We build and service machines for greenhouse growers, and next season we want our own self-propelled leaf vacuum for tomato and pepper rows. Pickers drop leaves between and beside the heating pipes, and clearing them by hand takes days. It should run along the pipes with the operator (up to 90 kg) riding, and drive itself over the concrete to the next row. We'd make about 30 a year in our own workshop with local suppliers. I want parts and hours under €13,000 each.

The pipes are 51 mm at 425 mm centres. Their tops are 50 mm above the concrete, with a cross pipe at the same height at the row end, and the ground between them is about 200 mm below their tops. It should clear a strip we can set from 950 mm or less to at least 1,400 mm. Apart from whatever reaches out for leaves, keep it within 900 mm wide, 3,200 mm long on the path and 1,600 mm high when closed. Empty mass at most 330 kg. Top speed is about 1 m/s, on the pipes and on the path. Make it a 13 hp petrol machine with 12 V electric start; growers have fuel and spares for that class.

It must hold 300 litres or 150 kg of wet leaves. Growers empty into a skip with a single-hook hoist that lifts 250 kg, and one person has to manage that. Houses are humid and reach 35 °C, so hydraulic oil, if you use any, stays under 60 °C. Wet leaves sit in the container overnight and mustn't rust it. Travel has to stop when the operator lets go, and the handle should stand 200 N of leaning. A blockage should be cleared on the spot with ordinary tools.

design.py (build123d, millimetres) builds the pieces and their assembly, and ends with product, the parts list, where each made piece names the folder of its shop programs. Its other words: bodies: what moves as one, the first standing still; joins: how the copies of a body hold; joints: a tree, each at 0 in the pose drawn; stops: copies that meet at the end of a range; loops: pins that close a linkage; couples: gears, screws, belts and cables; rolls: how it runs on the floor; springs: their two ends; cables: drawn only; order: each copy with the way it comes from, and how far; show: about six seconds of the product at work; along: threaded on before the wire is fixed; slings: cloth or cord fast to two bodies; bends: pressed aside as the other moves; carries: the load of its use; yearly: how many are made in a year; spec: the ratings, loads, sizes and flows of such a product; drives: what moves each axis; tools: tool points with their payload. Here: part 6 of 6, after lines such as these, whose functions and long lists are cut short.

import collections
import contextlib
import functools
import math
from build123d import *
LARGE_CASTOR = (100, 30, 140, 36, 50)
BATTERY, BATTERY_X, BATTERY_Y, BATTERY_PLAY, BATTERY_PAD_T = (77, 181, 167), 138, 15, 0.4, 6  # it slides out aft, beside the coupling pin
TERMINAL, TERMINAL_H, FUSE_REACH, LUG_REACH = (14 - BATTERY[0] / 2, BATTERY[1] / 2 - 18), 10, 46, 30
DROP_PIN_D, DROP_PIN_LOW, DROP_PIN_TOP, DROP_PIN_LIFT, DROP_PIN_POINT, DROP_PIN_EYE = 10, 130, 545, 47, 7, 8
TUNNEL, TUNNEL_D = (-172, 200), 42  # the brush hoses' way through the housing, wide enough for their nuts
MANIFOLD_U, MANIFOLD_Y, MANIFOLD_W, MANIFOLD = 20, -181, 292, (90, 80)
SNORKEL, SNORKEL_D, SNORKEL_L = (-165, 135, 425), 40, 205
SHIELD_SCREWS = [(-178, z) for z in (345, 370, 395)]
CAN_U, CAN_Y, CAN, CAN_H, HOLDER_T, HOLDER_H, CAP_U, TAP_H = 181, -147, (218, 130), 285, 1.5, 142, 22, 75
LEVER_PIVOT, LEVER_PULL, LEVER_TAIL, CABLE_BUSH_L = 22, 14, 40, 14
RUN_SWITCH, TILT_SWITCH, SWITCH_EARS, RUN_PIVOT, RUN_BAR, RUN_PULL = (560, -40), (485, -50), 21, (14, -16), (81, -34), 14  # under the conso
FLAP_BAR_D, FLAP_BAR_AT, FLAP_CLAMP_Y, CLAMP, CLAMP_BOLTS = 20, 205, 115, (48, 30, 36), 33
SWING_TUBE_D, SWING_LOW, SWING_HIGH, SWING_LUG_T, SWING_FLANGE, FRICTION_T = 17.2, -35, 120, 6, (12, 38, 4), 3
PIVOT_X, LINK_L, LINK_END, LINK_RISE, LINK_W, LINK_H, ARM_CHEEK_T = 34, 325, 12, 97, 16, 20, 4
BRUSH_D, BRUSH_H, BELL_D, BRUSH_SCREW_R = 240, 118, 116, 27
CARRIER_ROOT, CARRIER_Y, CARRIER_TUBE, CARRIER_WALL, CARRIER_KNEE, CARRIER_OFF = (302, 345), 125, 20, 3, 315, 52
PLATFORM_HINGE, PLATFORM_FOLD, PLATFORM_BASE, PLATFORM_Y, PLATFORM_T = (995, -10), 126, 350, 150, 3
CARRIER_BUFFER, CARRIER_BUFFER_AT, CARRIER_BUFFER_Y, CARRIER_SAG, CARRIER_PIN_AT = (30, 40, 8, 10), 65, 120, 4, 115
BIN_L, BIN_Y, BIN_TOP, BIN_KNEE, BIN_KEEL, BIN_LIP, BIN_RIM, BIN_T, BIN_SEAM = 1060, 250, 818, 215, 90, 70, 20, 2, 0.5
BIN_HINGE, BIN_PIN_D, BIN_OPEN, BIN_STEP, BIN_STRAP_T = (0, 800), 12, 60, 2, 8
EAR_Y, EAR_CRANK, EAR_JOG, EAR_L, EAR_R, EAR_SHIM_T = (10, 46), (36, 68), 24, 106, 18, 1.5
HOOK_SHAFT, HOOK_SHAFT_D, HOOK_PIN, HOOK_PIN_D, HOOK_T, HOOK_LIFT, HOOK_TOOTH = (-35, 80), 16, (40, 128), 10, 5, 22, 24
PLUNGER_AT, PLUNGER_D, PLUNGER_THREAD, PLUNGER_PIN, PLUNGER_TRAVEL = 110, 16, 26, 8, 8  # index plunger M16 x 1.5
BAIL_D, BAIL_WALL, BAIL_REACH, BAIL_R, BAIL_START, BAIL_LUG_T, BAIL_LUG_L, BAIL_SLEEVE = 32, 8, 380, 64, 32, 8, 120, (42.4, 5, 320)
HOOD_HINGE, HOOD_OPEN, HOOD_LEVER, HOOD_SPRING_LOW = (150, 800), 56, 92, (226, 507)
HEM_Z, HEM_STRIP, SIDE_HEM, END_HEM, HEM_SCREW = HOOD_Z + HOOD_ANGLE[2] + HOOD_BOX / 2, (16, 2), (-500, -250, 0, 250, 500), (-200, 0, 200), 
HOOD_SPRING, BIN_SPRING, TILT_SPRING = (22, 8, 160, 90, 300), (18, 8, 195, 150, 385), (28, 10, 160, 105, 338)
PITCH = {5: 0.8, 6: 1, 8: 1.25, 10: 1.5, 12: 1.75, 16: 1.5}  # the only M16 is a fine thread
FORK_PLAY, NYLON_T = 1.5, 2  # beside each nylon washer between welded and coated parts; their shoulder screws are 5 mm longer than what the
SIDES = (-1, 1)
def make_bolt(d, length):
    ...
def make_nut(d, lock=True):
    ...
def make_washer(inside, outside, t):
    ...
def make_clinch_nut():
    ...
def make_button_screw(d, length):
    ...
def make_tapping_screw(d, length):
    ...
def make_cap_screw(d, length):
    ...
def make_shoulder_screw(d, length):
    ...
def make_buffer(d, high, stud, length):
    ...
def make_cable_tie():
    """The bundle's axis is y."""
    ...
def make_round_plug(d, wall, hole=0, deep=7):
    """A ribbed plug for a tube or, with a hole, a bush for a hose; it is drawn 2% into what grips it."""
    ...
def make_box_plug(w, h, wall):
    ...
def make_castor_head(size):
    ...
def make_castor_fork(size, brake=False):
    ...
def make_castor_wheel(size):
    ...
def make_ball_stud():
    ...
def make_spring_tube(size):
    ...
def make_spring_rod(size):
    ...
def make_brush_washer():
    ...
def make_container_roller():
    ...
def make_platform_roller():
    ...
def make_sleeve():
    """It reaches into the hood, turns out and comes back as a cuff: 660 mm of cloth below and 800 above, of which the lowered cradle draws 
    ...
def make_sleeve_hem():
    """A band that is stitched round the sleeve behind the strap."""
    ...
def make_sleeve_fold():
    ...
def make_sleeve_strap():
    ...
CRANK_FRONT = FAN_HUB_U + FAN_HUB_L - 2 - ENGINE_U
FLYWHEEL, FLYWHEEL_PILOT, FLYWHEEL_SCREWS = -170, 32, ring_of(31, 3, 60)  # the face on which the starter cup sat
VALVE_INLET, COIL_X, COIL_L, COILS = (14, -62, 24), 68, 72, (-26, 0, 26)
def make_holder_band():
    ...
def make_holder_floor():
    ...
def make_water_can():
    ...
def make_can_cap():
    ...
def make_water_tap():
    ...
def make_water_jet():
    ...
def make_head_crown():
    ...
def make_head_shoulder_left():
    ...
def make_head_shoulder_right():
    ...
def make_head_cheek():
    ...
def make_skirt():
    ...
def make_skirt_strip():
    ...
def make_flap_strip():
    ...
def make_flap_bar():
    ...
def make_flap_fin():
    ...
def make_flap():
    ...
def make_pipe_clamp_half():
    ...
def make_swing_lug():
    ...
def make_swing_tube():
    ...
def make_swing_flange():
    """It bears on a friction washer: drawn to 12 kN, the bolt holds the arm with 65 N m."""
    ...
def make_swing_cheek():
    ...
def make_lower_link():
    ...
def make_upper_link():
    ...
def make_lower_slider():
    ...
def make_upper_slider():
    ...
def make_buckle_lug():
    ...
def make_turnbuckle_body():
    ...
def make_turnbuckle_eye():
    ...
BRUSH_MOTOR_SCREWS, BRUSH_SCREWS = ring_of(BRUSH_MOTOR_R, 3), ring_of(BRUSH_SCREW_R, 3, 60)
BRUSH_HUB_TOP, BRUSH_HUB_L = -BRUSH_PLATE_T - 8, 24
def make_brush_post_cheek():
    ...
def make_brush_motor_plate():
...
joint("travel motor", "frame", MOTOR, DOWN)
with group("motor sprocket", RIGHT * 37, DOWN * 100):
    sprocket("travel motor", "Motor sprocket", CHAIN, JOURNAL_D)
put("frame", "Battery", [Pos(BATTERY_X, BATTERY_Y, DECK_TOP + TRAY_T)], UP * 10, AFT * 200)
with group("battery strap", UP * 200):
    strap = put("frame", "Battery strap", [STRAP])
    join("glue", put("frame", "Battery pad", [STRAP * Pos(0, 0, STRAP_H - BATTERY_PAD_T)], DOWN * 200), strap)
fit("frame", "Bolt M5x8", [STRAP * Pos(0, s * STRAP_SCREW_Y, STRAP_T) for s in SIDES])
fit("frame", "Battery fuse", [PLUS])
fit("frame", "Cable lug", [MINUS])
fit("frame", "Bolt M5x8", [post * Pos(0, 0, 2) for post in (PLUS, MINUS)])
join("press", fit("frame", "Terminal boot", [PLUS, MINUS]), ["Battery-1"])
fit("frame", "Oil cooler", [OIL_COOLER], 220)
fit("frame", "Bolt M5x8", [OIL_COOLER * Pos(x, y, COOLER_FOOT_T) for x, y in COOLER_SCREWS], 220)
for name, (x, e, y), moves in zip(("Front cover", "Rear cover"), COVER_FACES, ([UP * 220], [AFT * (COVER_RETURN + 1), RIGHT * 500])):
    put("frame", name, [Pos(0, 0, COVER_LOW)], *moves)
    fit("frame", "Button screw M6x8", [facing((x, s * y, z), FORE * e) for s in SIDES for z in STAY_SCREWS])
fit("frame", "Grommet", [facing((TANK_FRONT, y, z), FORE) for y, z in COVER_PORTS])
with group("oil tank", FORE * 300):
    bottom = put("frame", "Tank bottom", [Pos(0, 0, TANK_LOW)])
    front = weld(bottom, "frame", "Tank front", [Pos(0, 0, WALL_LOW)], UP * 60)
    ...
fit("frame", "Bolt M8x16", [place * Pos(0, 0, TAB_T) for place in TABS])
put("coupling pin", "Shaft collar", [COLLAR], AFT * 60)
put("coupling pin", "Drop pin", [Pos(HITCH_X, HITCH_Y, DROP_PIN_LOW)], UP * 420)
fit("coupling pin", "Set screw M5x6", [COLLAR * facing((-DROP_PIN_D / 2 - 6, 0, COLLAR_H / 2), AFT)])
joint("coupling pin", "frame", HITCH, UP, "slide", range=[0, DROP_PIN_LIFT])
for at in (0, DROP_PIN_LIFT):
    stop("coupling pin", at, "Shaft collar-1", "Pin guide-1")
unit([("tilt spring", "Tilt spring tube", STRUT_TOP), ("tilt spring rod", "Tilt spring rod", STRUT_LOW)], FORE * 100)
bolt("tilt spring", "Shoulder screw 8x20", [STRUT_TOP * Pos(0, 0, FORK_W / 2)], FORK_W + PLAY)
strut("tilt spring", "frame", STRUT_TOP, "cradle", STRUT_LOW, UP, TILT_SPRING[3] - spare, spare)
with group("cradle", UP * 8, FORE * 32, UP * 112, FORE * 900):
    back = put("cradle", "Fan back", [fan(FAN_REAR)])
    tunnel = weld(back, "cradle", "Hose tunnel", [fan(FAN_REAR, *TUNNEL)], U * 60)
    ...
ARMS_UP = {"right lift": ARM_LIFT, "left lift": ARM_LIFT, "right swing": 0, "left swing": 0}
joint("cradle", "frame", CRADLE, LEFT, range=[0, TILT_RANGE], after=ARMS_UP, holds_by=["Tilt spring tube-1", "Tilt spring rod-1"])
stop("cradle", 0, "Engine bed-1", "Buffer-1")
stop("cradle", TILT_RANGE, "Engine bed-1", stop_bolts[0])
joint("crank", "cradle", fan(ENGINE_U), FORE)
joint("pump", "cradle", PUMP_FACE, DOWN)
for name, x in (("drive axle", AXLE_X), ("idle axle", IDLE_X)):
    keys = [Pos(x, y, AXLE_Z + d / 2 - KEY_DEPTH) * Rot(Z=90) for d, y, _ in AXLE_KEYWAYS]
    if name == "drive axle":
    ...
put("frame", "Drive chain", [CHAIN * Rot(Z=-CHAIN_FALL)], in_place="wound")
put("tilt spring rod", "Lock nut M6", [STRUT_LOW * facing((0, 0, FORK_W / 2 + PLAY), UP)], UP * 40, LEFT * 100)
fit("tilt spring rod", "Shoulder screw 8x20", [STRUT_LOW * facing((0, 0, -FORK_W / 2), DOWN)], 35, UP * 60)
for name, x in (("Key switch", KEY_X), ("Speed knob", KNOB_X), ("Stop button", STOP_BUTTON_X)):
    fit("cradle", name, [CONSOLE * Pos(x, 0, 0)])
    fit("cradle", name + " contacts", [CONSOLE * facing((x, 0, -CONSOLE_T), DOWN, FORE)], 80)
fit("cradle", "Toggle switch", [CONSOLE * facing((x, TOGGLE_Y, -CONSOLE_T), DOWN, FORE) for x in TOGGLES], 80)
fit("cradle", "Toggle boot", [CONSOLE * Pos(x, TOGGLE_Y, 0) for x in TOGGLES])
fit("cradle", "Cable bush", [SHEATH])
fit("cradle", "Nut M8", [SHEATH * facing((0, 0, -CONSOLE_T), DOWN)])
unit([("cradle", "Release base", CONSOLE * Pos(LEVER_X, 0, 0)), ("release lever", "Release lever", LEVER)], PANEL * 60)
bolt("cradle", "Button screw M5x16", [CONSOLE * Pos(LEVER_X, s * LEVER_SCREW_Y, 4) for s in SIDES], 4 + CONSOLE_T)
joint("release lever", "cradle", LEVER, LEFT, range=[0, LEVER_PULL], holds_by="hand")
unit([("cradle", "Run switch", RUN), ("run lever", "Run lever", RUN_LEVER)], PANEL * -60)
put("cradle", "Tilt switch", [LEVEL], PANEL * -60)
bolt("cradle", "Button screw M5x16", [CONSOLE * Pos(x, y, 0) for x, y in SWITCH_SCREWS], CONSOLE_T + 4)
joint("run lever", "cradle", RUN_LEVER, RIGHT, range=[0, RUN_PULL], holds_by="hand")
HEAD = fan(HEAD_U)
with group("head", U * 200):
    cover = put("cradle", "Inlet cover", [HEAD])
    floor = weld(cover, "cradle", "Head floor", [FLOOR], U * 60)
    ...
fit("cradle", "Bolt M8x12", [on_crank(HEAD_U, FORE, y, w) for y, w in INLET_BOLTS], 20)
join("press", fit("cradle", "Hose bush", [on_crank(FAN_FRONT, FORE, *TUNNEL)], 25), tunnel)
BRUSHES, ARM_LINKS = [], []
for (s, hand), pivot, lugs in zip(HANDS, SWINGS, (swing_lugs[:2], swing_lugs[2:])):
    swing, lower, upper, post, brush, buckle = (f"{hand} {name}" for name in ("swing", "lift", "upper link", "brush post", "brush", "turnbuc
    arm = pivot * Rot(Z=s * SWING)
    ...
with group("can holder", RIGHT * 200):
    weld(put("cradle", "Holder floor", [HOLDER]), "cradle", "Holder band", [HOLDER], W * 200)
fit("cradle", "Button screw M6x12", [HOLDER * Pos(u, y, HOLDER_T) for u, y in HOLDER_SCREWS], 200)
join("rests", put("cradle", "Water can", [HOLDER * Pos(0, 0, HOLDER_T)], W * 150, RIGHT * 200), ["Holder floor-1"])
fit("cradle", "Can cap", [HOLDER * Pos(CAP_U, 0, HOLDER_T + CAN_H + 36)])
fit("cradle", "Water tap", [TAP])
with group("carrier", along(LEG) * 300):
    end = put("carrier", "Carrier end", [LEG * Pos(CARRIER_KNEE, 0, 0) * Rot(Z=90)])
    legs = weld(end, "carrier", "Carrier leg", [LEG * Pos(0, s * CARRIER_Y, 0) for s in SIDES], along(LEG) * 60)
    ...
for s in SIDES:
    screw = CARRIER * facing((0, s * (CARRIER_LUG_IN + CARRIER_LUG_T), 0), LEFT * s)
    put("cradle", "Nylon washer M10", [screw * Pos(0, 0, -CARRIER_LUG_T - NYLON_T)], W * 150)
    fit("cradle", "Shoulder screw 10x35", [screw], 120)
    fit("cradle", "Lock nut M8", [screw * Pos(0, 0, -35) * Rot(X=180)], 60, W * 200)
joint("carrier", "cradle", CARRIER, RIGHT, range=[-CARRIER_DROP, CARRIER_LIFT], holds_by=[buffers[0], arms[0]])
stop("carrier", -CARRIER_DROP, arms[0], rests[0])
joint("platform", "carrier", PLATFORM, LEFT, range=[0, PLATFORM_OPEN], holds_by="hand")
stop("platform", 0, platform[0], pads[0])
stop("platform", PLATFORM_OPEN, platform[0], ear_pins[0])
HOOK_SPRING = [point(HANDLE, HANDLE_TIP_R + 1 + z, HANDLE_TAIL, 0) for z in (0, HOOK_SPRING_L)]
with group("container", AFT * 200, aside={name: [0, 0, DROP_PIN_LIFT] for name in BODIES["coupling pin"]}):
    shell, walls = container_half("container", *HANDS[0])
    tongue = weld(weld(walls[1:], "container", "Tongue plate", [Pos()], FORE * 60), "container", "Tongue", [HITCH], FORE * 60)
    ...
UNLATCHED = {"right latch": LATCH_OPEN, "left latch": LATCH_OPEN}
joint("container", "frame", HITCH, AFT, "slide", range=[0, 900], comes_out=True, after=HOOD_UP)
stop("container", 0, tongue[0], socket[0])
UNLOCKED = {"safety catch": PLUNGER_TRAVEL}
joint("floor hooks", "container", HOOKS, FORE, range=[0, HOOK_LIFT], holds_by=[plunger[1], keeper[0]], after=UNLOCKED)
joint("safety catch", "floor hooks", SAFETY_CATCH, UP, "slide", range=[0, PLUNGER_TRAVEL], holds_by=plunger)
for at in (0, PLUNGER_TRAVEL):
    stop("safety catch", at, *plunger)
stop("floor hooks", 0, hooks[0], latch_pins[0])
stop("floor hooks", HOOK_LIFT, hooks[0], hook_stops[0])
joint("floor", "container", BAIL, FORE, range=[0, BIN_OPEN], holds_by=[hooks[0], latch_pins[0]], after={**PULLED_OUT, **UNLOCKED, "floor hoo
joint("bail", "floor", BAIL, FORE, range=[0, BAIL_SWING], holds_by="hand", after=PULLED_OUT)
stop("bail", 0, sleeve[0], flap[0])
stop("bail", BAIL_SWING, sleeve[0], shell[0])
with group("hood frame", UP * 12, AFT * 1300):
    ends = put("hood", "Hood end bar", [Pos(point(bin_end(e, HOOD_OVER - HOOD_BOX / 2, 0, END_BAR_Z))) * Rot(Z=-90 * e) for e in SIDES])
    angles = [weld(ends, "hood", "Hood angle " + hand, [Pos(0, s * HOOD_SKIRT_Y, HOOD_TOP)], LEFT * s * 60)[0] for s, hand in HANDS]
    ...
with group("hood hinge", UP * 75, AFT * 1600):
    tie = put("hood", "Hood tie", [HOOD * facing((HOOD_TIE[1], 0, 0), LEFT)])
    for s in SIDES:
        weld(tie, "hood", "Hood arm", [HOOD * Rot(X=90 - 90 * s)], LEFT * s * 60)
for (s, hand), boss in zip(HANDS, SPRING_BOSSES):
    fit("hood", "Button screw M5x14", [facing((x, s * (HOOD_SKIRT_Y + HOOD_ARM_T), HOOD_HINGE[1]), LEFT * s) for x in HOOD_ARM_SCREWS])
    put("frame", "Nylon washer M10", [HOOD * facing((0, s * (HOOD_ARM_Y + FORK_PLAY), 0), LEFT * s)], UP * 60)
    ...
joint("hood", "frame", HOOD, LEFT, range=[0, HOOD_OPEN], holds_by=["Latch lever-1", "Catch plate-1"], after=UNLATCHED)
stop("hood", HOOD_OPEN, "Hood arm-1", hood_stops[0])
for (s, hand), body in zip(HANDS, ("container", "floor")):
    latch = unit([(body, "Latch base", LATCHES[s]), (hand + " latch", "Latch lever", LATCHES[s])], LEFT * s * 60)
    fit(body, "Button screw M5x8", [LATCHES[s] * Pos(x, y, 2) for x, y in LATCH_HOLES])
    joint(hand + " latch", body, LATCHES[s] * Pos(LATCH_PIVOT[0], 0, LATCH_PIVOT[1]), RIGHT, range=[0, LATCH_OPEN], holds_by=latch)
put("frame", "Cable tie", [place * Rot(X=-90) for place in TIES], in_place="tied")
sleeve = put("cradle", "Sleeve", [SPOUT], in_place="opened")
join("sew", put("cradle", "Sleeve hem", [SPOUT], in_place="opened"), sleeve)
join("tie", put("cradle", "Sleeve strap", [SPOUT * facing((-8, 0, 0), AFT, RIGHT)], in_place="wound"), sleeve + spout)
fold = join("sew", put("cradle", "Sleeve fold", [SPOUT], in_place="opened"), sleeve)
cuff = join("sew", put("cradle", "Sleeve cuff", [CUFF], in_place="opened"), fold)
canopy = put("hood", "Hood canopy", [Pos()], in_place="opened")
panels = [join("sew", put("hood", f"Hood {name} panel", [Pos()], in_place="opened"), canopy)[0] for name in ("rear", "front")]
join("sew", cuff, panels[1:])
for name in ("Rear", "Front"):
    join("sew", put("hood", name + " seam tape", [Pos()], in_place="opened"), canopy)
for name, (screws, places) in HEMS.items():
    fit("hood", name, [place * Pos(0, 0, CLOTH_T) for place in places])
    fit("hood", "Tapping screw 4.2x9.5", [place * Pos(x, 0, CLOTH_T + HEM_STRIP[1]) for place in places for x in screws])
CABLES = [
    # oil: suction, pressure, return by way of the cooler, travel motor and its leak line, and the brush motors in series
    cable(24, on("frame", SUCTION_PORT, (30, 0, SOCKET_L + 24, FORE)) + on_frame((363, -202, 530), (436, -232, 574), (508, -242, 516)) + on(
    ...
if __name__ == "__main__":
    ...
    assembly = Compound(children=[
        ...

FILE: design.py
        *[place * make_head_cheek() for place in AT["Head cheek"]],  # Head cheek
        *[place * make_head_shoulder_right() for place in AT["Head shoulder right"]],  # Head shoulder right
        *[place * make_head_shoulder_left() for place in AT["Head shoulder left"]],  # Head shoulder left
        *[place * make_head_crown() for place in AT["Head crown"]],  # Head crown
        *[place * make_swing_lug() for place in AT["Swing lug"]],  # Swing lug
        *[place * make_carrier_lug() for place in AT["Carrier lug"]],  # Carrier lug
        *[place * make_rest_pin() for place in AT["Rest pin"]],  # Rest pin
        *[place * make_buffer_tab() for place in AT["Buffer tab"]],  # Buffer tab
        *[place * make_buffer(*CARRIER_BUFFER) for place in AT["Carrier buffer"]],  # Carrier buffer
        *[place * make_water_jet() for place in AT["Water jet"]],  # Water jet
        *[place * make_nut(10, False) for place in AT["Nut M10"]],  # Nut M10
        *[place * make_skirt() for place in AT["Skirt"]],  # Skirt
        *[place * make_skirt_strip() for place in AT["Skirt strip"]],  # Skirt strip
        *[place * make_button_screw(6, 16) for place in AT["Button screw M6x16"]],  # Button screw M6x16
        *[place * make_pipe_clamp_half() for place in AT["Pipe clamp half"]],  # Pipe clamp half
        *[place * make_flap_bar() for place in AT["Flap bar"]],  # Flap bar
        *[place * make_flap_fin() for place in AT["Flap fin"]],  # Flap fin
        *[place * make_round_plug(FLAP_BAR_D, 2) for place in AT["Round plug 20"]],  # Round plug 20
        *[place * make_flap() for place in AT["Flap"]],  # Flap
        *[place * make_flap_strip() for place in AT["Flap strip"]],  # Flap strip
        *[place * make_button_screw(6, 20) for place in AT["Button screw M6x20"]],  # Button screw M6x20
        *[place * make_bolt(6, 50) for place in AT["Bolt M6x50"]],  # Bolt M6x50
        *[place * make_bolt(8, 12) for place in AT["Bolt M8x12"]],  # Bolt M8x12
        *[place * make_round_plug(TUNNEL_D + 6, 5, 33, 18) for place in AT["Hose bush"]],  # Hose bush
        *[place * make_washer(13, 37, FRICTION_T) for place in AT["Friction washer"]],  # Friction washer
        *[place * make_swing_tube() for place in AT["Swing tube"]],  # Swing tube
        *[place * make_swing_flange() for place in AT["Swing flange"]],  # Swing flange
        *[place * make_swing_cheek() for place in AT["Swing cheek"]],  # Swing cheek
        *[place * make_lift_stop() for place in AT["Lift stop"]],  # Lift stop
        *[place * make_lower_link() for place in AT["Lower link"]],  # Lower link
        *[place * make_buckle_lug() for place in AT["Buckle lug"]],  # Buckle lug
        *[place * make_box_plug(LINK_W, LINK_H, 2) for place in AT["Box plug 16x20"]],  # Box plug 16x20
        *[place * make_lower_slider() for place in AT["Lower slider"]],  # Lower slider
        *[place * make_bolt(5, 25) for place in AT["Bolt M5x25"]],  # Bolt M5x25
        *[place * make_upper_link() for place in AT["Upper link"]],  # Upper link
        *[place * make_round_plug(LINK_W, 2) for place in AT["Round plug 16"]],  # Round plug 16
        *[place * make_upper_slider() for place in AT["Upper slider"]],  # Upper slider
        *[place * make_turnbuckle_body() for place in AT["Turnbuckle body"]],  # Turnbuckle body
        *[place * make_turnbuckle_eye() for place in AT["Turnbuckle eye"]],  # Turnbuckle eye
        *[place * make_brush_motor_plate() for place in AT["Brush motor plate"]],  # Brush motor plate
        *[place * make_brush_post_cheek() for place in AT["Brush post cheek"]],  # Brush post cheek
        *[place * make_brush_motor() for place in AT["Brush motor"]],  # Brush motor
        *[place * make_brush_motor_shaft() for place in AT["Brush motor shaft"]],  # Brush motor shaft
        *[place * make_cap_screw(6, 16) for place in AT["Cap screw M6x16"]],  # Cap screw M6x16
        *[place * make_brush_hub() for place in AT["Brush hub"]],  # Brush hub
        *[place * make_brush_washer() for place in AT["Brush washer"]],  # Brush washer
        *[place * make_brush_bell() for place in AT["Brush bell"]],  # Brush bell
        *[place * make_brush_bristles() for place in AT["Brush bristles"]],  # Brush bristles
        *[place * make_shoulder_screw(8, 25) for place in AT["Shoulder screw 8x25"]],  # Shoulder screw 8x25
        *[place * make_bolt(12, 190) for place in AT["Swing bolt"]],  # Swing bolt
        *[place * make_holder_floor() for place in AT["Holder floor"]],  # Holder floor
        *[place * make_holder_band() for place in AT["Holder band"]],  # Holder band
        *[place * make_button_screw(6, 12) for place in AT["Button screw M6x12"]],  # Button screw M6x12
        *[place * make_water_can() for place in AT["Water can"]],  # Water can
        *[place * make_can_cap() for place in AT["Can cap"]],  # Can cap
        *[place * make_water_tap() for place in AT["Water tap"]],  # Water tap
        *[place * make_carrier_end() for place in AT["Carrier end"]],  # Carrier end
        *[place * make_carrier_leg() for place in AT["Carrier leg"]],  # Carrier leg
        *[place * make_carrier_arm() for place in AT["Carrier arm"]],  # Carrier arm
        *[place * make_carrier_brace() for place in AT["Carrier brace"]],  # Carrier brace
        *[place * make_carrier_tie() for place in AT["Carrier tie"]],  # Carrier tie
        *[place * make_carrier_ear() for place in AT["Carrier ear"]],  # Carrier ear
        *[place * make_box_plug(CARRIER_TUBE, CARRIER_TUBE, 1.5) for place in AT["Box plug 20x20"]],  # Box plug 20x20
        *[place * make_platform_pad() for place in AT["Platform pad"]],  # Platform pad
        *[place * make_platform() for place in AT["Platform"]],  # Platform
        *[place * make_platform_rib() for place in AT["Platform rib"]],  # Platform rib
        *[place * make_platform_axle() for place in AT["Platform axle"]],  # Platform axle
        *[place * make_platform_roller() for place in AT["Platform roller"]],  # Platform roller
        *[place * make_washer(17, 30, 3) for place in AT["Nylon washer M16"]],  # Nylon washer M16
        *[place * make_washer(10.5, 20, NYLON_T) for place in AT["Nylon washer M10"]],  # Nylon washer M10
        *[place * make_shoulder_screw(10, 35) for place in AT["Shoulder screw 10x35"]],  # Shoulder screw 10x35
        *[place * make_shell_right() for place in AT["Shell right"]],  # Shell right
        *[place * make_end_wall_right() for place in AT["End wall right"]],  # End wall right
        *[place * make_rim_strip() for place in AT["Rim strip"]],  # Rim strip
        *[place * make_latch_pad() for place in AT["Latch pad"]],  # Latch pad
        *[place * make_clinch_nut() for place in AT["Clinch nut M5"]],  # Clinch nut M5
        *[place * make_outrigger_beam() for place in AT["Outrigger beam"]],  # Outrigger beam
        *[place * make_outrigger_brace() for place in AT["Outrigger brace"]],  # Outrigger brace
        *[place * make_outrigger_stay() for place in AT["Outrigger stay"]],  # Outrigger stay
        *[place * make_castor_head(LARGE_CASTOR) for place in AT["Braked castor head"]],  # Braked castor head
        *[place * make_castor_fork(LARGE_CASTOR, brake=True) for place in AT["Braked castor fork"]],  # Braked castor fork
        *[place * make_castor_wheel(LARGE_CASTOR) for place in AT["Braked castor wheel"]],  # Braked castor wheel
        *[place * make_castor_head(LARGE_CASTOR) for place in AT["Large castor head"]],  # Large castor head
        *[place * make_castor_fork(LARGE_CASTOR) for place in AT["Large castor fork"]],  # Large castor fork
        *[place * make_castor_wheel(LARGE_CASTOR) for place in AT["Large castor wheel"]],  # Large castor wheel
        *[place * make_roller_bracket() for place in AT["Roller bracket"]],  # Roller bracket
        *[place * make_roller_gusset() for place in AT["Roller gusset"]],  # Roller gusset
        *[place * make_stub_axle() for place in AT["Stub axle"]],  # Stub axle
        *[place * make_container_roller() for place in AT["Container roller"]],  # Container roller
        *[place * make_tongue_plate() for place in AT["Tongue plate"]],  # Tongue plate
        *[place * make_tongue() for place in AT["Tongue"]],  # Tongue
        *[place * make_spring_lug() for place in AT["Spring lug"]],  # Spring lug
        *[place * make_hinge_strap() for place in AT["Hinge strap"]],  # Hinge strap
        *[place * make_latch_pin() for place in AT["Latch pin"]],  # Latch pin
        *[place * make_shell_left() for place in AT["Shell left"]],  # Shell left
        *[place * make_end_wall_left() for place in AT["End wall left"]],  # End wall left
        *[place * make_spring_pad() for place in AT["Spring pad"]],  # Spring pad
        *[place * make_wall_rib() for place in AT["Wall rib"]],  # Wall rib
        *[place * make_hinge_ear_left() for place in AT["Hinge ear left"]],  # Hinge ear left
        *[place * make_hinge_ear_right() for place in AT["Hinge ear right"]],  # Hinge ear right
        *[place * make_pin_boss() for place in AT["Pin boss"]],  # Pin boss
        *[place * make_bail_sleeve() for place in AT["Bail sleeve"]],  # Bail sleeve
        *[place * make_lifting_eye() for place in AT["Lifting eye"]],  # Lifting eye
        *[place * make_bail_half() for place in AT["Bail half"]],  # Bail half
        *[place * make_bail_lug() for place in AT["Bail lug"]],  # Bail lug
        *[place * make_round_plug(BAIL_D, BAIL_WALL) for place in AT["Round plug 32"]],  # Round plug 32
        *[place * make_hook_shaft() for place in AT["Hook shaft"]],  # Hook shaft
        *[place * make_washer(BIN_PIN_D + 0.1, 18, EAR_SHIM_T) for place in AT["Ear shim"]],  # Ear shim
        *[place * make_washer(13, 35, BAIL_WASHER_T) for place in AT["Thick washer M12"]],  # Thick washer M12
        *[place * make_shoulder_screw(12, 35) for place in AT["Shoulder screw 12x35"]],  # Shoulder screw 12x35
        *[place * make_hook() for place in AT["Hook"]],  # Hook
        *[place * make_ball_stud() for place in AT["Floor spring stud"]],  # Floor spring stud
        *[place * make_spring_tube(BIN_SPRING) for place in AT["Floor spring tube"]],  # Floor spring tube
        *[place * make_spring_rod(BIN_SPRING) for place in AT["Floor spring rod"]],  # Floor spring rod
        *[place * make_release_handle() for place in AT["Release handle"]],  # Release handle
        *[place * make_plunger_body() for place in AT["Plunger body"]],  # Plunger body
        *[place * make_plunger_pin() for place in AT["Plunger pin"]],  # Plunger pin
        *[place * make_hook_spring() for place in AT["Hook spring"]],  # Hook spring
        *[place * make_hood_end_bar() for place in AT["Hood end bar"]],  # Hood end bar
        *[place * make_hood_angle_right() for place in AT["Hood angle right"]],  # Hood angle right
        *[place * make_hood_angle_left() for place in AT["Hood angle left"]],  # Hood angle left
        *[place * make_hood_side_bar() for place in AT["Hood side bar"]],  # Hood side bar
        *[place * make_hood_corner() for place in AT["Hood corner"]],  # Hood corner
        *[place * make_hood_handle() for place in AT["Hood handle"]],  # Hood handle
        *[place * make_hood_seal() for place in AT["Hood seal"]],  # Hood seal
        *[place * make_catch_plate() for place in AT["Catch plate"]],  # Catch plate
        *[place * make_hood_tie() for place in AT["Hood tie"]],  # Hood tie
        *[place * make_hood_arm() for place in AT["Hood arm"]],  # Hood arm
        *[place * make_button_screw(5, 14) for place in AT["Button screw M5x14"]],  # Button screw M5x14
        *[place * make_washer(10.5, 30, 2.5) for place in AT["Large washer M10"]],  # Large washer M10
        *[place * make_shoulder_screw(10, 60) for place in AT["Shoulder screw 10x60"]],  # Shoulder screw 10x60
        *[place * make_ball_stud() for place in AT["Hood spring stud"]],  # Hood spring stud
        *[place * make_spring_tube(HOOD_SPRING) for place in AT["Hood spring tube"]],  # Hood spring tube
        *[place * make_spring_rod(HOOD_SPRING) for place in AT["Hood spring rod"]],  # Hood spring rod
        *[place * make_latch_base() for place in AT["Latch base"]],  # Latch base
        *[place * make_latch_lever() for place in AT["Latch lever"]],  # Latch lever
        *[place * make_cable_tie() for place in AT["Cable tie"]],  # Cable tie
        *[place * make_sleeve() for place in AT["Sleeve"]],  # Sleeve
        *[place * make_sleeve_hem() for place in AT["Sleeve hem"]],  # Sleeve hem
        *[place * make_sleeve_strap() for place in AT["Sleeve strap"]],  # Sleeve strap
        *[place * make_sleeve_fold() for place in AT["Sleeve fold"]],  # Sleeve fold
        *[place * make_sleeve_cuff() for place in AT["Sleeve cuff"]],  # Sleeve cuff
        *[place * make_hood_canopy() for place in AT["Hood canopy"]],  # Hood canopy
        *[place * make_hood_rear_panel() for place in AT["Hood rear panel"]],  # Hood rear panel
        *[place * make_hood_front_panel() for place in AT["Hood front panel"]],  # Hood front panel
        *[place * make_rear_seam_tape() for place in AT["Rear seam tape"]],  # Rear seam tape
        *[place * make_front_seam_tape() for place in AT["Front seam tape"]],  # Front seam tape

        *[place * make_side_hem_strip() for place in AT["Side hem strip"]],  # Side hem strip
        *[place * make_tapping_screw(HEM_SCREW, 9.5) for place in AT["Tapping screw 4.2x9.5"]],  # Tapping screw 4.2x9.5
        *[place * make_end_hem_strip() for place in AT["End hem strip"]],  # End hem strip
    ])

# ---------------------------------------------------------------- product

RED, STAINLESS, ALUMINIUM, GOLD = "#d0141c paint", "stainless steel", "aluminium", "#c8b37c zinc"
MADE = {
    ("mild steel S235", RED): [
        "Deck", "Chassis side", "Stop bar", "Buffer bar", "Motor plate", "Hitch socket", "Hitch lip", "Pin bush", "Hood stop", "Post", "Post web", "Post pad", "Post cap", "Top bow", "Battery tray", "Cover stay", "Foot", "Foot gusset",
        "Tank bottom", "Tank front", "Tank rear", "Tank lid", "Tank socket", "Filter flange", "Spring boss", "Tank tab", "Strut lug", "Pin guide",
        "Fan back", "Hose tunnel", "Scroll liner", "Scroll tongue", "Fan wrap right", "Fan wrap left", "Fan front", "Engine bed", "Cradle cheek", "Strut arm",
        "Holder pad", "Valve pad", "Bed gusset",
        "Duct inner wall", "Duct outer wall", "Duct cheek", "Collar front", "Collar half", "Collar rear", "Spout", "Spout ramp", "Spout floor", "Console", "Handle loop",
        "Spout deflector", "Hatch frame", "Hatch cover",
        "Post sleeve", "Pump plate", "Guard cover", "Guard spacer", "Guard rim", "Guard tab", "Inlet cover", "Head floor", "Head cheek", "Head shoulder right", "Head shoulder left", "Head crown",
        "Swing lug", "Carrier lug", "Buffer tab", "Rest pin", "Carrier end", "Carrier leg", "Carrier brace", "Carrier tie", "Carrier ear"],
    ("structural steel S355", RED): ["Carrier arm"],
    ("mild steel S235", GOLD): [
        "Swing tube", "Swing flange", "Swing cheek", "Lift stop", "Lower link", "Lower slider", "Buckle lug", "Upper link", "Upper slider",
        "Brush motor plate", "Brush post cheek", "Flap bar", "Flap fin"],
    ("structural steel S355", "zinc steel"): ["Motor ring", "End washer", "Brush washer", "Bail half", "Bail sleeve", "Lifting eye", "Bail lug"],
    ("steel C45", "zinc steel"): ["Axle", "Stub shaft", "Bearing housing", "Drive hub", "Brush hub", "Platform axle"],
    ("structural steel S355", "dark grey paint"): ["Impeller hub", "Impeller disc"],
    ("wear steel 450 HB", "dark grey paint"): ["Impeller blade"],
    ("stainless steel 304", STAINLESS): [
        "Battery strap", "Drop pin", "Heat shield", "Snorkel", "Holder floor", "Holder band", "Skirt strip", "Flap strip",
        "Shell right", "Shell left", "End wall right", "End wall left", "Outrigger beam", "Outrigger brace", "Outrigger stay", "Roller bracket", "Roller gusset",
        "Stub axle", "Tongue plate", "Tongue", "Latch pad", "Hinge strap", "Latch pin", "Pin boss", "Spring pad", "Hook shaft", "Hook", "Release handle",
        "Hinge ear left", "Hinge ear right", "Wall rib", "Housing shim",
        "Rim strip", "Hook spring", "Spring lug", "Catch plate", "Hood arm", "Hood tie"],
    ("aluminium 5052-H32", ALUMINIUM): ["Front cover", "Rear cover", "Platform", "Platform rib", "Hood handle", "Hood corner", "Side hem strip", "End hem strip"],
    ("aluminium 6063-T6", ALUMINIUM): ["Hood end bar", "Hood side bar", "Hood angle right", "Hood angle left"],
    ("PA6", "black plastic"): ["Floor wheel", "Idle roller", "Container roller", "Platform roller"],
    ("rubber", "grey rubber"): ["Skirt", "Flap", "Battery pad"],
    ("fabric", "white fabric"): ["Sleeve", "Sleeve hem", "Sleeve fold", "Sleeve cuff", "Hood canopy", "Hood rear panel", "Hood front panel", "Rear seam tape", "Front seam tape"],
}
NORMS = {"Bolt": "ISO4017", "Cap screw": "ISO4762", "Button screw": "ISO7380", "Set screw": "ISO4026", "Nut": "ISO4032", "Washer": "ISO7089", "Lock nut": "ISO7040",
         "Tapping screw": "TAPPING", "Nylon washer": "NYLON"}


def thread(male, d, start, end, pitch=None):
    ends = [[0, 0, p] if isinstance(p, (int, float)) else numbers(p) for p in (start, end)]
    return {"male": male, "d": d, "pitch": pitch or PITCH[d], "from": ends[0], "to": ends[1]}


def bought(title, material, *parts):
    """A bought unit's entries; each part is (name, finish, grams, its threads ...)."""
    return {name: {"bought": title, "material": material, "finish": finish, "grams": grams, **({"threads": threads} if threads else {})}
            for name, finish, grams, *threads in parts}


def spring_unit(title, name, tube, shaft):
    return bought(title, "steel", (name + " stud", "zinc steel", 12, thread(True, 8, 0, -8)), (name + " tube", "black paint", tube), (name + " rod", "chrome", shaft))


def panel_unit(title, name, finish):
    return bought(title, "PA6", (name, finish, 40, thread(True, 22, 0, -14, 1)), (name + " contacts", "black plastic", 35, thread(False, 22, 0, 13, 1)))


BOUGHT = {
    **{name: {"bought": f"{NORMS[name.rpartition(' ')[0]]} {name.split()[-1]}"} for name in AT if name.rpartition(" ")[0] in NORMS},
    **bought("sealed ball bearing 6205-2RS, 25 x 52 x 15", "bearing steel 100Cr6", ("Bearing inner ring", "steel", 45), ("Bearing outer ring", "steel", 85)),
    "Clinch nut M5": {"bought": "CLINCH M5", "material": "hardened stainless steel", "finish": STAINLESS},  # the kind for 304 sheet
    **bought("large washer ISO 7093 M8, 24 x 2", "zinc steel", ("Large washer M8", "zinc steel", 6.2)),
    **bought("large washer ISO 7093 M10, 30 x 2.5", "zinc steel", ("Large washer M10", "zinc steel", 12.2)),
    **bought("thick washer DIN 6340 M12, 35 x 5", "zinc steel", ("Thick washer M12", "zinc steel", 32)),
    **bought("large nylon washer DIN 9021 M12, 37 x 3", "PA6", ("Friction washer", "white plastic", 3.2)),
    **bought("hexagon bolt ISO 4014 M12 x 190, 8.8", "zinc steel", ("Swing bolt", "zinc steel", 180, thread(True, 12, -154, -190))),
    **bought("zinc-plated shoulder screw 8 x 20 with M6 thread", "alloy steel 12.9", ("Shoulder screw 8x20", "zinc steel", 15, thread(True, 6, -20, -31))),
    **bought("zinc-plated shoulder screw 8 x 25 with M6 thread", "alloy steel 12.9", ("Shoulder screw 8x25", "zinc steel", 17, thread(True, 6, -25, -36))),
    **bought("zinc-plated shoulder screw 10 x 35 with M8 thread", "alloy steel 12.9", ("Shoulder screw 10x35", "zinc steel", 36, thread(True, 8, -35, -48))),
    **bought("zinc-plated shoulder screw 10 x 60 with M8 thread", "alloy steel 12.9", ("Shoulder screw 10x60", "zinc steel", 51, thread(True, 8, -60, -73))),
    **bought("zinc-plated shoulder screw 12 x 35 with M10 thread", "alloy steel 12.9", ("Shoulder screw 12x35", "zinc steel", 55, thread(True, 10, -35, -51))),
    **bought("parallel key DIN 6885 A 8 x 7 x 40", "steel C45", ("Wheel key", "steel", 17)),
    **bought("parallel key DIN 6885 A 8 x 7 x 18", "steel C45", ("Pulley key", "steel", 7)),
    **bought("parallel key DIN 6885 A 8 x 7 x 25", "steel C45", ("Sprocket key", "steel", 10)),
    **bought("flanged plain bush 65 x 70, flange 78, cut to 14.5", "acetal (POM)", ("Cradle bush", "black plastic", 14)),
    **bought("press-on polyurethane tyre 100 x 70 x 60, 92 Shore A", "TPU", ("Drive tyre", "#c9a05a plastic", 290)),
    **bought("swivel castor 75 x 25, stem M12 x 25, 60 kg", "zinc steel", ("Small castor head", "zinc steel", 70, thread(True, 12, 0, 25)),
             ("Small castor fork", "zinc steel", 120), ("Small castor wheel", "dark grey rubber", 130)),
    **bought("swivel castor 100 x 30, stem M12 x 25, 100 kg", "zinc steel", ("Large castor head", "zinc steel", 85, thread(True, 12, 0, 25)),
             ("Large castor fork", "zinc steel", 190), ("Large castor wheel", "grey rubber", 230)),
    **bought("swivel castor 100 x 30 with foot brake, stem M12 x 25, 100 kg", "zinc steel", ("Braked castor head", "zinc steel", 85, thread(True, 12, 0, 25)),
             ("Braked castor fork", "zinc steel", 250), ("Braked castor wheel", "grey rubber", 230)),
    **bought("rubber buffer 20 x 10, stud M6 x 18", "rubber", ("Buffer", "black rubber", 12, thread(True, 6, 0, -18))),
    **bought("rubber buffer 30 x 40, 55 Shore A, stud M8 x 10", "rubber", ("Carrier buffer", "black rubber", 45, thread(True, 8, 0, -10))),
    **bought("push-in rubber bumper 20 x 15 for an 8 mm hole in 1.5 mm sheet", "rubber", ("Platform pad", "black rubber", 6)),
    **bought("rubber hose bush 38 x 33, flange 48", "rubber", ("Hose bush", "black rubber", 9)),
    **bought("Bowden cable stop M8 x 14 for a 5 mm sheath", "brass", ("Cable bush", "brass", 8, thread(True, 8, 0, -CABLE_BUSH_L))),
    **{name: {"bought": f"ribbed tube plug {name.split()[-1]}", "material": "TPE", "finish": "black plastic"} for name in AT if " plug " in name},
    **bought("UV-stable black nylon tie, 4.8 wide, closed on 15 mm", "PA6", ("Cable tie", "black plastic", 1.45)),
    **bought("rubber grommet 40 x 32", "rubber", ("Grommet", "black rubber", 6)),
    **bought("orbital hydraulic motor 50 cm3, SAE A flange, shaft 25 with key, with leak port", "cast iron", ("Travel motor", "black paint", 5200), ("Travel motor shaft", "steel", 400)),
    **bought("sprocket 08B-1, 14 teeth, bore 25 with keyway", "steel C45", ("Motor sprocket", "steel", 270, thread(False, 6, (0, 15.8, -14), (0, 22.5, -14)))),
    **bought("sprocket 08B-1, 17 teeth, bore 30 with keyway", "steel C45", ("Axle sprocket", "steel", 350, thread(False, 6, (0, 18.3, -14), (0, 25, -14)))),
    **bought("roller chain 08B-1, 86 pitches", "steel", ("Drive chain", "grey steel", 760)),
    **bought("lead-acid battery 12 V 18 Ah, 250 A starting", "ABS", ("Battery", "black plastic", 5600,
             *[thread(False, 5, *[(TERMINAL[0], s * TERMINAL[1], BATTERY[2] + z) for z in (TERMINAL_H, 0)]) for s in SIDES])),
    **bought("tubular cable lug 16 mm2, M5", "copper", ("Cable lug", "copper", 7)),
    **bought("rubber terminal boot 18 for a 14 mm post", "rubber", ("Terminal boot", "black rubber", 3)),
    **bought("bolt-on battery fuse 150 A slow, 32 V, in a housing", "PA6", ("Battery fuse", "red plastic", 35)),
    **bought("filler and breather cap M22 x 1.5 with dipstick", "PA6", ("Breather cap", "black plastic", 45, thread(True, 22, 0, -12, 1.5))),
    **bought("screw plug DIN908 M22x1.5, steel, hexagon socket 10", "zinc steel", ("Drain plug", "zinc steel", 51, thread(True, 22, 0, -14, 1.5))),
    **bought("copper sealing ring DIN 7603 A 22 x 27", "copper", ("Sealing ring", "copper", 2.5)),
    **bought("hydraulic elbow M22 x 1.5", "zinc steel", ("Elbow", "zinc steel", 160, thread(True, 22, 0, -12, 1.5))),
    **bought("oil cooler 18 W/K, 16 bar, with 3 bar bypass, fan 12 V 14 W and a thermal switch that closes at 45 C", "aluminium", ("Oil cooler", "black paint", 1100)),
    **bought("tank-top return filter 25 um, 30 l/min", "aluminium", ("Return filter", "aluminium", 650)),
    **bought("shaft collar DIN 705 A10", "stainless steel 304", ("Shaft collar", STAINLESS, 17, thread(False, 5, (-5, 0, 5), (-10, 0, 5)))),
    **bought("open-centre valve block 12 V: proportional travel valve with load holding, brush valve in series, bypass screw, relief 100 bar", "aluminium",
             ("Valve block", "aluminium", 2300, *[thread(False, 12, (COIL_X, y, -MANIFOLD[1] / 2), (COIL_X, y, 6 - MANIFOLD[1] / 2), 1) for y in COILS]),
             ("Valve coils", "black plastic", 600, *[thread(True, 12, (COIL_X, y, -MANIFOLD[1] / 2), (COIL_X, y, 6 - MANIFOLD[1] / 2), 1) for y in COILS])),
    **bought("four-stroke petrol motor 389 cm3, 13 hp, electric start 12 V with a fused loom, shaft 25 with key", "cast aluminium",
             ("Engine crankcase", "aluminium", 24500), ("Engine blower housing", "#b01820 paint", 1100), ("Engine fuel tank", "#e8e4d4 paint", 1700),
             ("Engine air cleaner", "black plastic", 1300, thread(False, 5, Vector(SNORKEL) + (-18.4, 0, 15), Vector(SNORKEL) + (0, 0, 15)),
              *[thread(False, 5, (x, 262, z), (x, 250, z)) for x, z in SHIELD_SCREWS]),
             ("Engine muffler", "black paint", 2300), ("Engine fuel cap", "black plastic", 80), ("Engine deflector", "zinc steel", 60),
             ("Engine dipstick", "grey plastic", 15), ("Engine plug cap", "black rubber", 25),
             ("Engine crankshaft", "steel", 1950, thread(False, 10, (CRANK_FRONT, 0, 0), (CRANK_FRONT - 30, 0, 0)),
              *[thread(False, 8, (FLYWHEEL, y, z), (FLYWHEEL + 16, y, z)) for z, y in FLYWHEEL_SCREWS])),
    **bought("recoil starter for a 389 cm3 engine", "steel", ("Recoil starter", "#b01820 paint", 900)),
    **bought("starter cup for a 389 cm3 engine", "steel", ("Starter cup", "zinc steel", 150)),
    **bought("air intake rain cap 37", "PP", ("Snorkel cap", "black plastic", 45, thread(False, 5, (-18.4, 0, -15), (0, 0, -15)))),
    **bought("gear pump 3.7 cm3 with ball-bearing support for belt drive, 100 bar, shaft 16 with key", "aluminium", ("Pump", "aluminium", 1700),
             ("Pump shaft", "steel", 190, thread(True, 8, 31, 44))),
    **bought("carriage bolt M8 x 30, DIN 603, class 4.6, zinc plated", "zinc steel", ("Carriage bolt M8x30", "zinc steel", 17, thread(True, 8, -8, -30))),
    **bought("V-pulley SPZ 90, bore 25 with keyway", "cast iron", ("Crank pulley", "blackened steel", 640)),
    **bought("V-pulley SPZ 90, bore 16 with keyway", "cast iron", ("Pump pulley", "blackened steel", 690)),
    **bought("V-belt XPZ 630", "rubber", ("Pump belt", "black rubber", 43)),
    **bought("lockable gas spring 10/28, stroke 105, 650 N, cable release, clevis ends", "steel", ("Tilt spring tube", "black paint", 320), ("Tilt spring rod", "chrome", 190)),
    **spring_unit("damped gas traction spring 8/22, stroke 90, 250 N, ball sockets", "Hood spring", 190, 70),
    **spring_unit("gas spring 8/18, stroke 150, 500 N, ball sockets on M8 studs", "Floor spring", 126, 88),
    **panel_unit("key switch 22 mm, off-run-start, 12 V 20 A", "Key switch", "chrome"),
    **panel_unit("proportional valve driver 12 V 3 A with knob, 22 mm", "Speed knob", "black plastic"),
    **panel_unit("emergency stop button 22 mm, 40 mm head, 1 NO + 1 NC", "Stop button", "red plastic"),
    **bought("toggle switch 12 V 15 A with boot", "PA6", ("Toggle switch", "black plastic", 25, thread(True, 12, 0, -11, 0.75)), ("Toggle boot", "black rubber", 6, thread(False, 12, 0, 9, 0.75))),
    **bought("spring-return cable lever for a lockable gas spring", "aluminium", ("Release base", "black plastic", 45), ("Release lever", "black plastic", 50)),
    **bought("hold-to-run lever switch 12 V 10 A, spring return, 1 NO, IP67", "PA6", ("Run switch", "black plastic", 45), ("Run lever", "black plastic", 35)),
    **bought("tilt switch 12 V 1 A, damped, switching at 8 degrees, IP67", "PA6", ("Tilt switch", "black plastic", 25)),
    **bought("water jet M10, bore 2, with 6 mm hose tail", "brass", ("Water jet", "brass", 22, thread(True, 10, 0, -16))),
    **bought("pipe clamp half DIN 3015, 20 mm", "PP", ("Pipe clamp half", "#1f8a4c plastic", 14)),
    **bought("turnbuckle M10, eye and eye, with lock nut", "zinc steel", ("Turnbuckle body", "zinc steel", 130), ("Turnbuckle eye", "zinc steel", 75)),
    **bought("orbital hydraulic motor 50 cm3, shaft 16 with key", "cast iron",
             ("Brush motor", "black paint", 2200, *[thread(False, 6, (x, y, 0), (x, y, 12)) for x, y in BRUSH_MOTOR_SCREWS]),
             ("Brush motor shaft", "steel", 110, thread(False, 6, BRUSH_HUB_TOP - BRUSH_HUB_L + 1, BRUSH_HUB_TOP - BRUSH_HUB_L + 17))),
    **bought("conical side brush 240, polypropylene bristles", "PP", ("Brush bell", "black plastic", 220), ("Brush bristles", "#e6e2d6 plastic", 260)),
    **bought("water can 8 l with vented cap", "HDPE", ("Water can", "#eceeee plastic", 450, thread(False, 12, (CAN[0] / 2, 0, TAP_H - HOLDER_T), (CAN[0] / 2 - 12, 0, TAP_H - HOLDER_T), 1)),
             ("Can cap", "#f2c200 plastic", 35)),
    **bought("mini ball valve M12 x 1 with 6 mm hose tail", "brass", ("Water tap", "brass", 55, thread(True, 12, 0, -10, 1))),
    **bought("index plunger M16x1.5, pin 8, travel 8, with rest position", "stainless steel 304",
             ("Plunger body", STAINLESS, 44, thread(True, PLUNGER_D, 0, -PLUNGER_THREAD)), ("Plunger pin", "black plastic", 30)),
    **bought("supporting ring DIN 988 12 x 18 x 1.5", "stainless steel 304", ("Ear shim", STAINLESS, 1.7)),
    **bought("concealed toggle latch 105 x 50 with over-centre spring, 1500 N", "zinc steel", ("Latch base", "zinc steel", 55), ("Latch lever", "zinc steel", 80)),
    **bought("self-adhesive EPDM foam strip 18 x 9", "foam", ("Hood seal", "black rubber", 70)),
    **bought("lashing strap 25 mm with cam buckle", "fabric", ("Sleeve strap", "white fabric", 45)),
}

product = {
    "name": "Self-propelled greenhouse leaf vacuum, 13 hp, for 425 mm pipe rails",
    "yearly": 30,
    "pieces": {**{name: {"folder": name.lower().replace(" ", "_"), "material": material, "finish": finish}
                  for (material, finish), names in MADE.items() for name in names}, **BOUGHT},
    "bodies": dict(BODIES),
    "joins": JOINS,
    "joints": JOINTS,
    "stops": STOPS,
    "loops": LOOPS,
    "couples": [{"follows": "travel motor", "drive": "drive axle", "between": ["Motor sprocket-1", "Axle sprocket-1"], "belt": "Drive chain-1"},
                {"follows": "pump", "drive": "crank", "between": ["Pump pulley-1", "Crank pulley-1"], "belt": "Pump belt-1"},
                {"follows": "coupling pin", "drive": "hood", "ratio": DROP_PIN_LIFT / HOOD_OPEN, "cable": True}],
    "springs": [{"copy": hook_spring[0], "from": ["floor hooks", numbers(HOOK_SPRING[0])], "to": ["container", numbers(HOOK_SPRING[1])]}],
    # The open hood's front bar pushes the sleeve's loose underside up against the spout's floor.
    "bends": [[buffer, arm] for buffer, arm in zip(buffers, arms)]
             + [[sleeve[0], name] for name in ("Hood end bar-2", "Hood seal-1", "End hem strip-2", "Tapping screw 4.2x9.5-15")],
    "rolls": {"along": [1, 0, 0], "driven_by": "drive axle",
              "wheels": [["drive axle", "Floor wheel-1", "Floor wheel-2"]] + [[name, BODIES[name][0]] for name in BODIES if name.endswith("castor")]},
    "slings": [[name, "hood", "cradle"] for name in cuff + panels[1:]],
    "drives": [{"joint": "drive axle", "by": ["Travel motor-1", "Travel motor shaft-1"], "rated": 60, "peak": 75, "speed": 1110},
               {"joint": "crank", "by": ["Engine crankcase-1", "Engine crankshaft-1"], "rated": 23, "peak": 26, "speed": 21600}, *BRUSHES],
    "tools": [{"on": "Shell right-1", "at": [-BIN_L / 2, 0, (BIN_KNEE + BIN_TOP) / 2], "payload_kg": 150},
              *[{"on": f"Brush bristles-{k + 1}", "at": numbers(point(seat, 0, 0, BRUSH_HUB_TOP - BRUSH_H)), "payload_kg": 0} for k, (_, _, seat) in enumerate(ARM_LINKS)]],
    # The platform is drawn folded, so its rider is not among these loads: 1000 N on the deck stress its ribs to 100 MPa, and the pipes bear its rollers.
    "carries": [{"on": ["Shell right-1", "Shell left-1"], "newtons": 1500}],
    "spec": {"grams": 260000, "volts": 12,
             "flows": [{"of": "air", "bar": 0.05, "in": numbers(point(HEAD, 300, 0, -200)), "out": numbers(point(SPOUT, -40, 0, 0)), "bore": 60}],
             "loads": [{"joint": "drive axle", "newton_metres": 75}, {"joint": "crank", "newton_metres": 26}, {"on": "Handle loop-1", "newtons": 200}]},
    # Supply rails
    #   12 V start, 250 A for seconds: battery, 150 A slow fuse, red 16 mm2 cable, starter solenoid; the black cable returns from the crankcase.
    #     The engine's 10 A coil recharges.
    #   12 V control, 10 A, from the engine's own fuse: engine loom (live, earth, start, ignition), key switch, stop button (NC), then speed knob
    #     and toggles. The links in the console carry live, earth and the switches' signals; each coil's cable has two cores. The knob's driver feeds the
    #     two travel coils (1.5 A each), and gets its supply only through the run switch: let go of the lever, and the machine stops, but on a slope it then creeps.
    #     With the nose up, on the large floor wheels, the tilt switch halves the driver's output, so 1 m/s is the limit there too.
    #     The first toggle feeds the brush coil (1.8 A); the others enable travel and choose its direction and range.
    #     The stop button's NO contact earths the ignition through the engine loom.
    #     The cooler's fan (1.2 A) has a two-core cable from the loom's switched live and earth, and its own thermal switch.
    #   Oil, 100 bar, 12.5 l/min, in series: tank, gear pump (2.5 kW at relief, on a belt that carries 3.6), travel valve and motor (1 m/s on the rail),
    #     brush valve and the two brush motors (230 rpm), cooler, return filter, tank. They share the 100 bar, and travel is served first.
    #     With no current the open centre passes all the oil at 5 bar, and the load-holding valves hold the machine on the level, but let it creep on a slope.
    #     In work 0.6 to 0.95 kW is lost. Tank, hoses, valves and motors shed 22 W/K and the cooler 18 W/K, so the oil stays 15 to 24 K over the air:
    #     under 60 C at 35 C. The cooler's fan draws fresh air past the battery. A jammed brush, 2.1 kW, warms the oil by 3 K a minute until it is switched off.
    #   Water, 0.3 l/min by its own weight: can, tap, jet in the head, where the air breaks it up.
    "cables": CABLES,
    "order": ORDER[0],
    "show": [{"move": {**ARMS_UP, "crank": 720}, "seconds": 0.6},
             {"move": {"right swing": 30, "left swing": 30, "platform": PLATFORM_FOLD, "release lever": LEVER_PULL - 1}, "seconds": 0.7},
             {"move": {"cradle": 17, "run lever": RUN_PULL}, "seconds": 0.7},
             {"move": {"release lever": 0}, "seconds": 0.1},
             {"move": {"crank": 3600, "right brush": 1080, "left brush": 1080, "drive axle": 540}, "seconds": 2, "steady": True},
             {"move": {"release lever": LEVER_PULL - 1, "run lever": 0}, "seconds": 0.1},
             {"move": {"cradle": 0, **UNLATCHED}, "seconds": 0.6},
             {"move": {"hood": HOOD_OPEN, "release lever": 0}, "seconds": 0.6},
             {"move": {"container": 500, "left latch": 0, **UNLOCKED}, "seconds": 0.6},
             {"move": {"floor hooks": HOOK_LIFT, "bail": 135}, "seconds": 0.5},
             {"move": {"floor": BIN_OPEN, "bail": 135 - BIN_OPEN / 2}, "seconds": 0.7}],
}
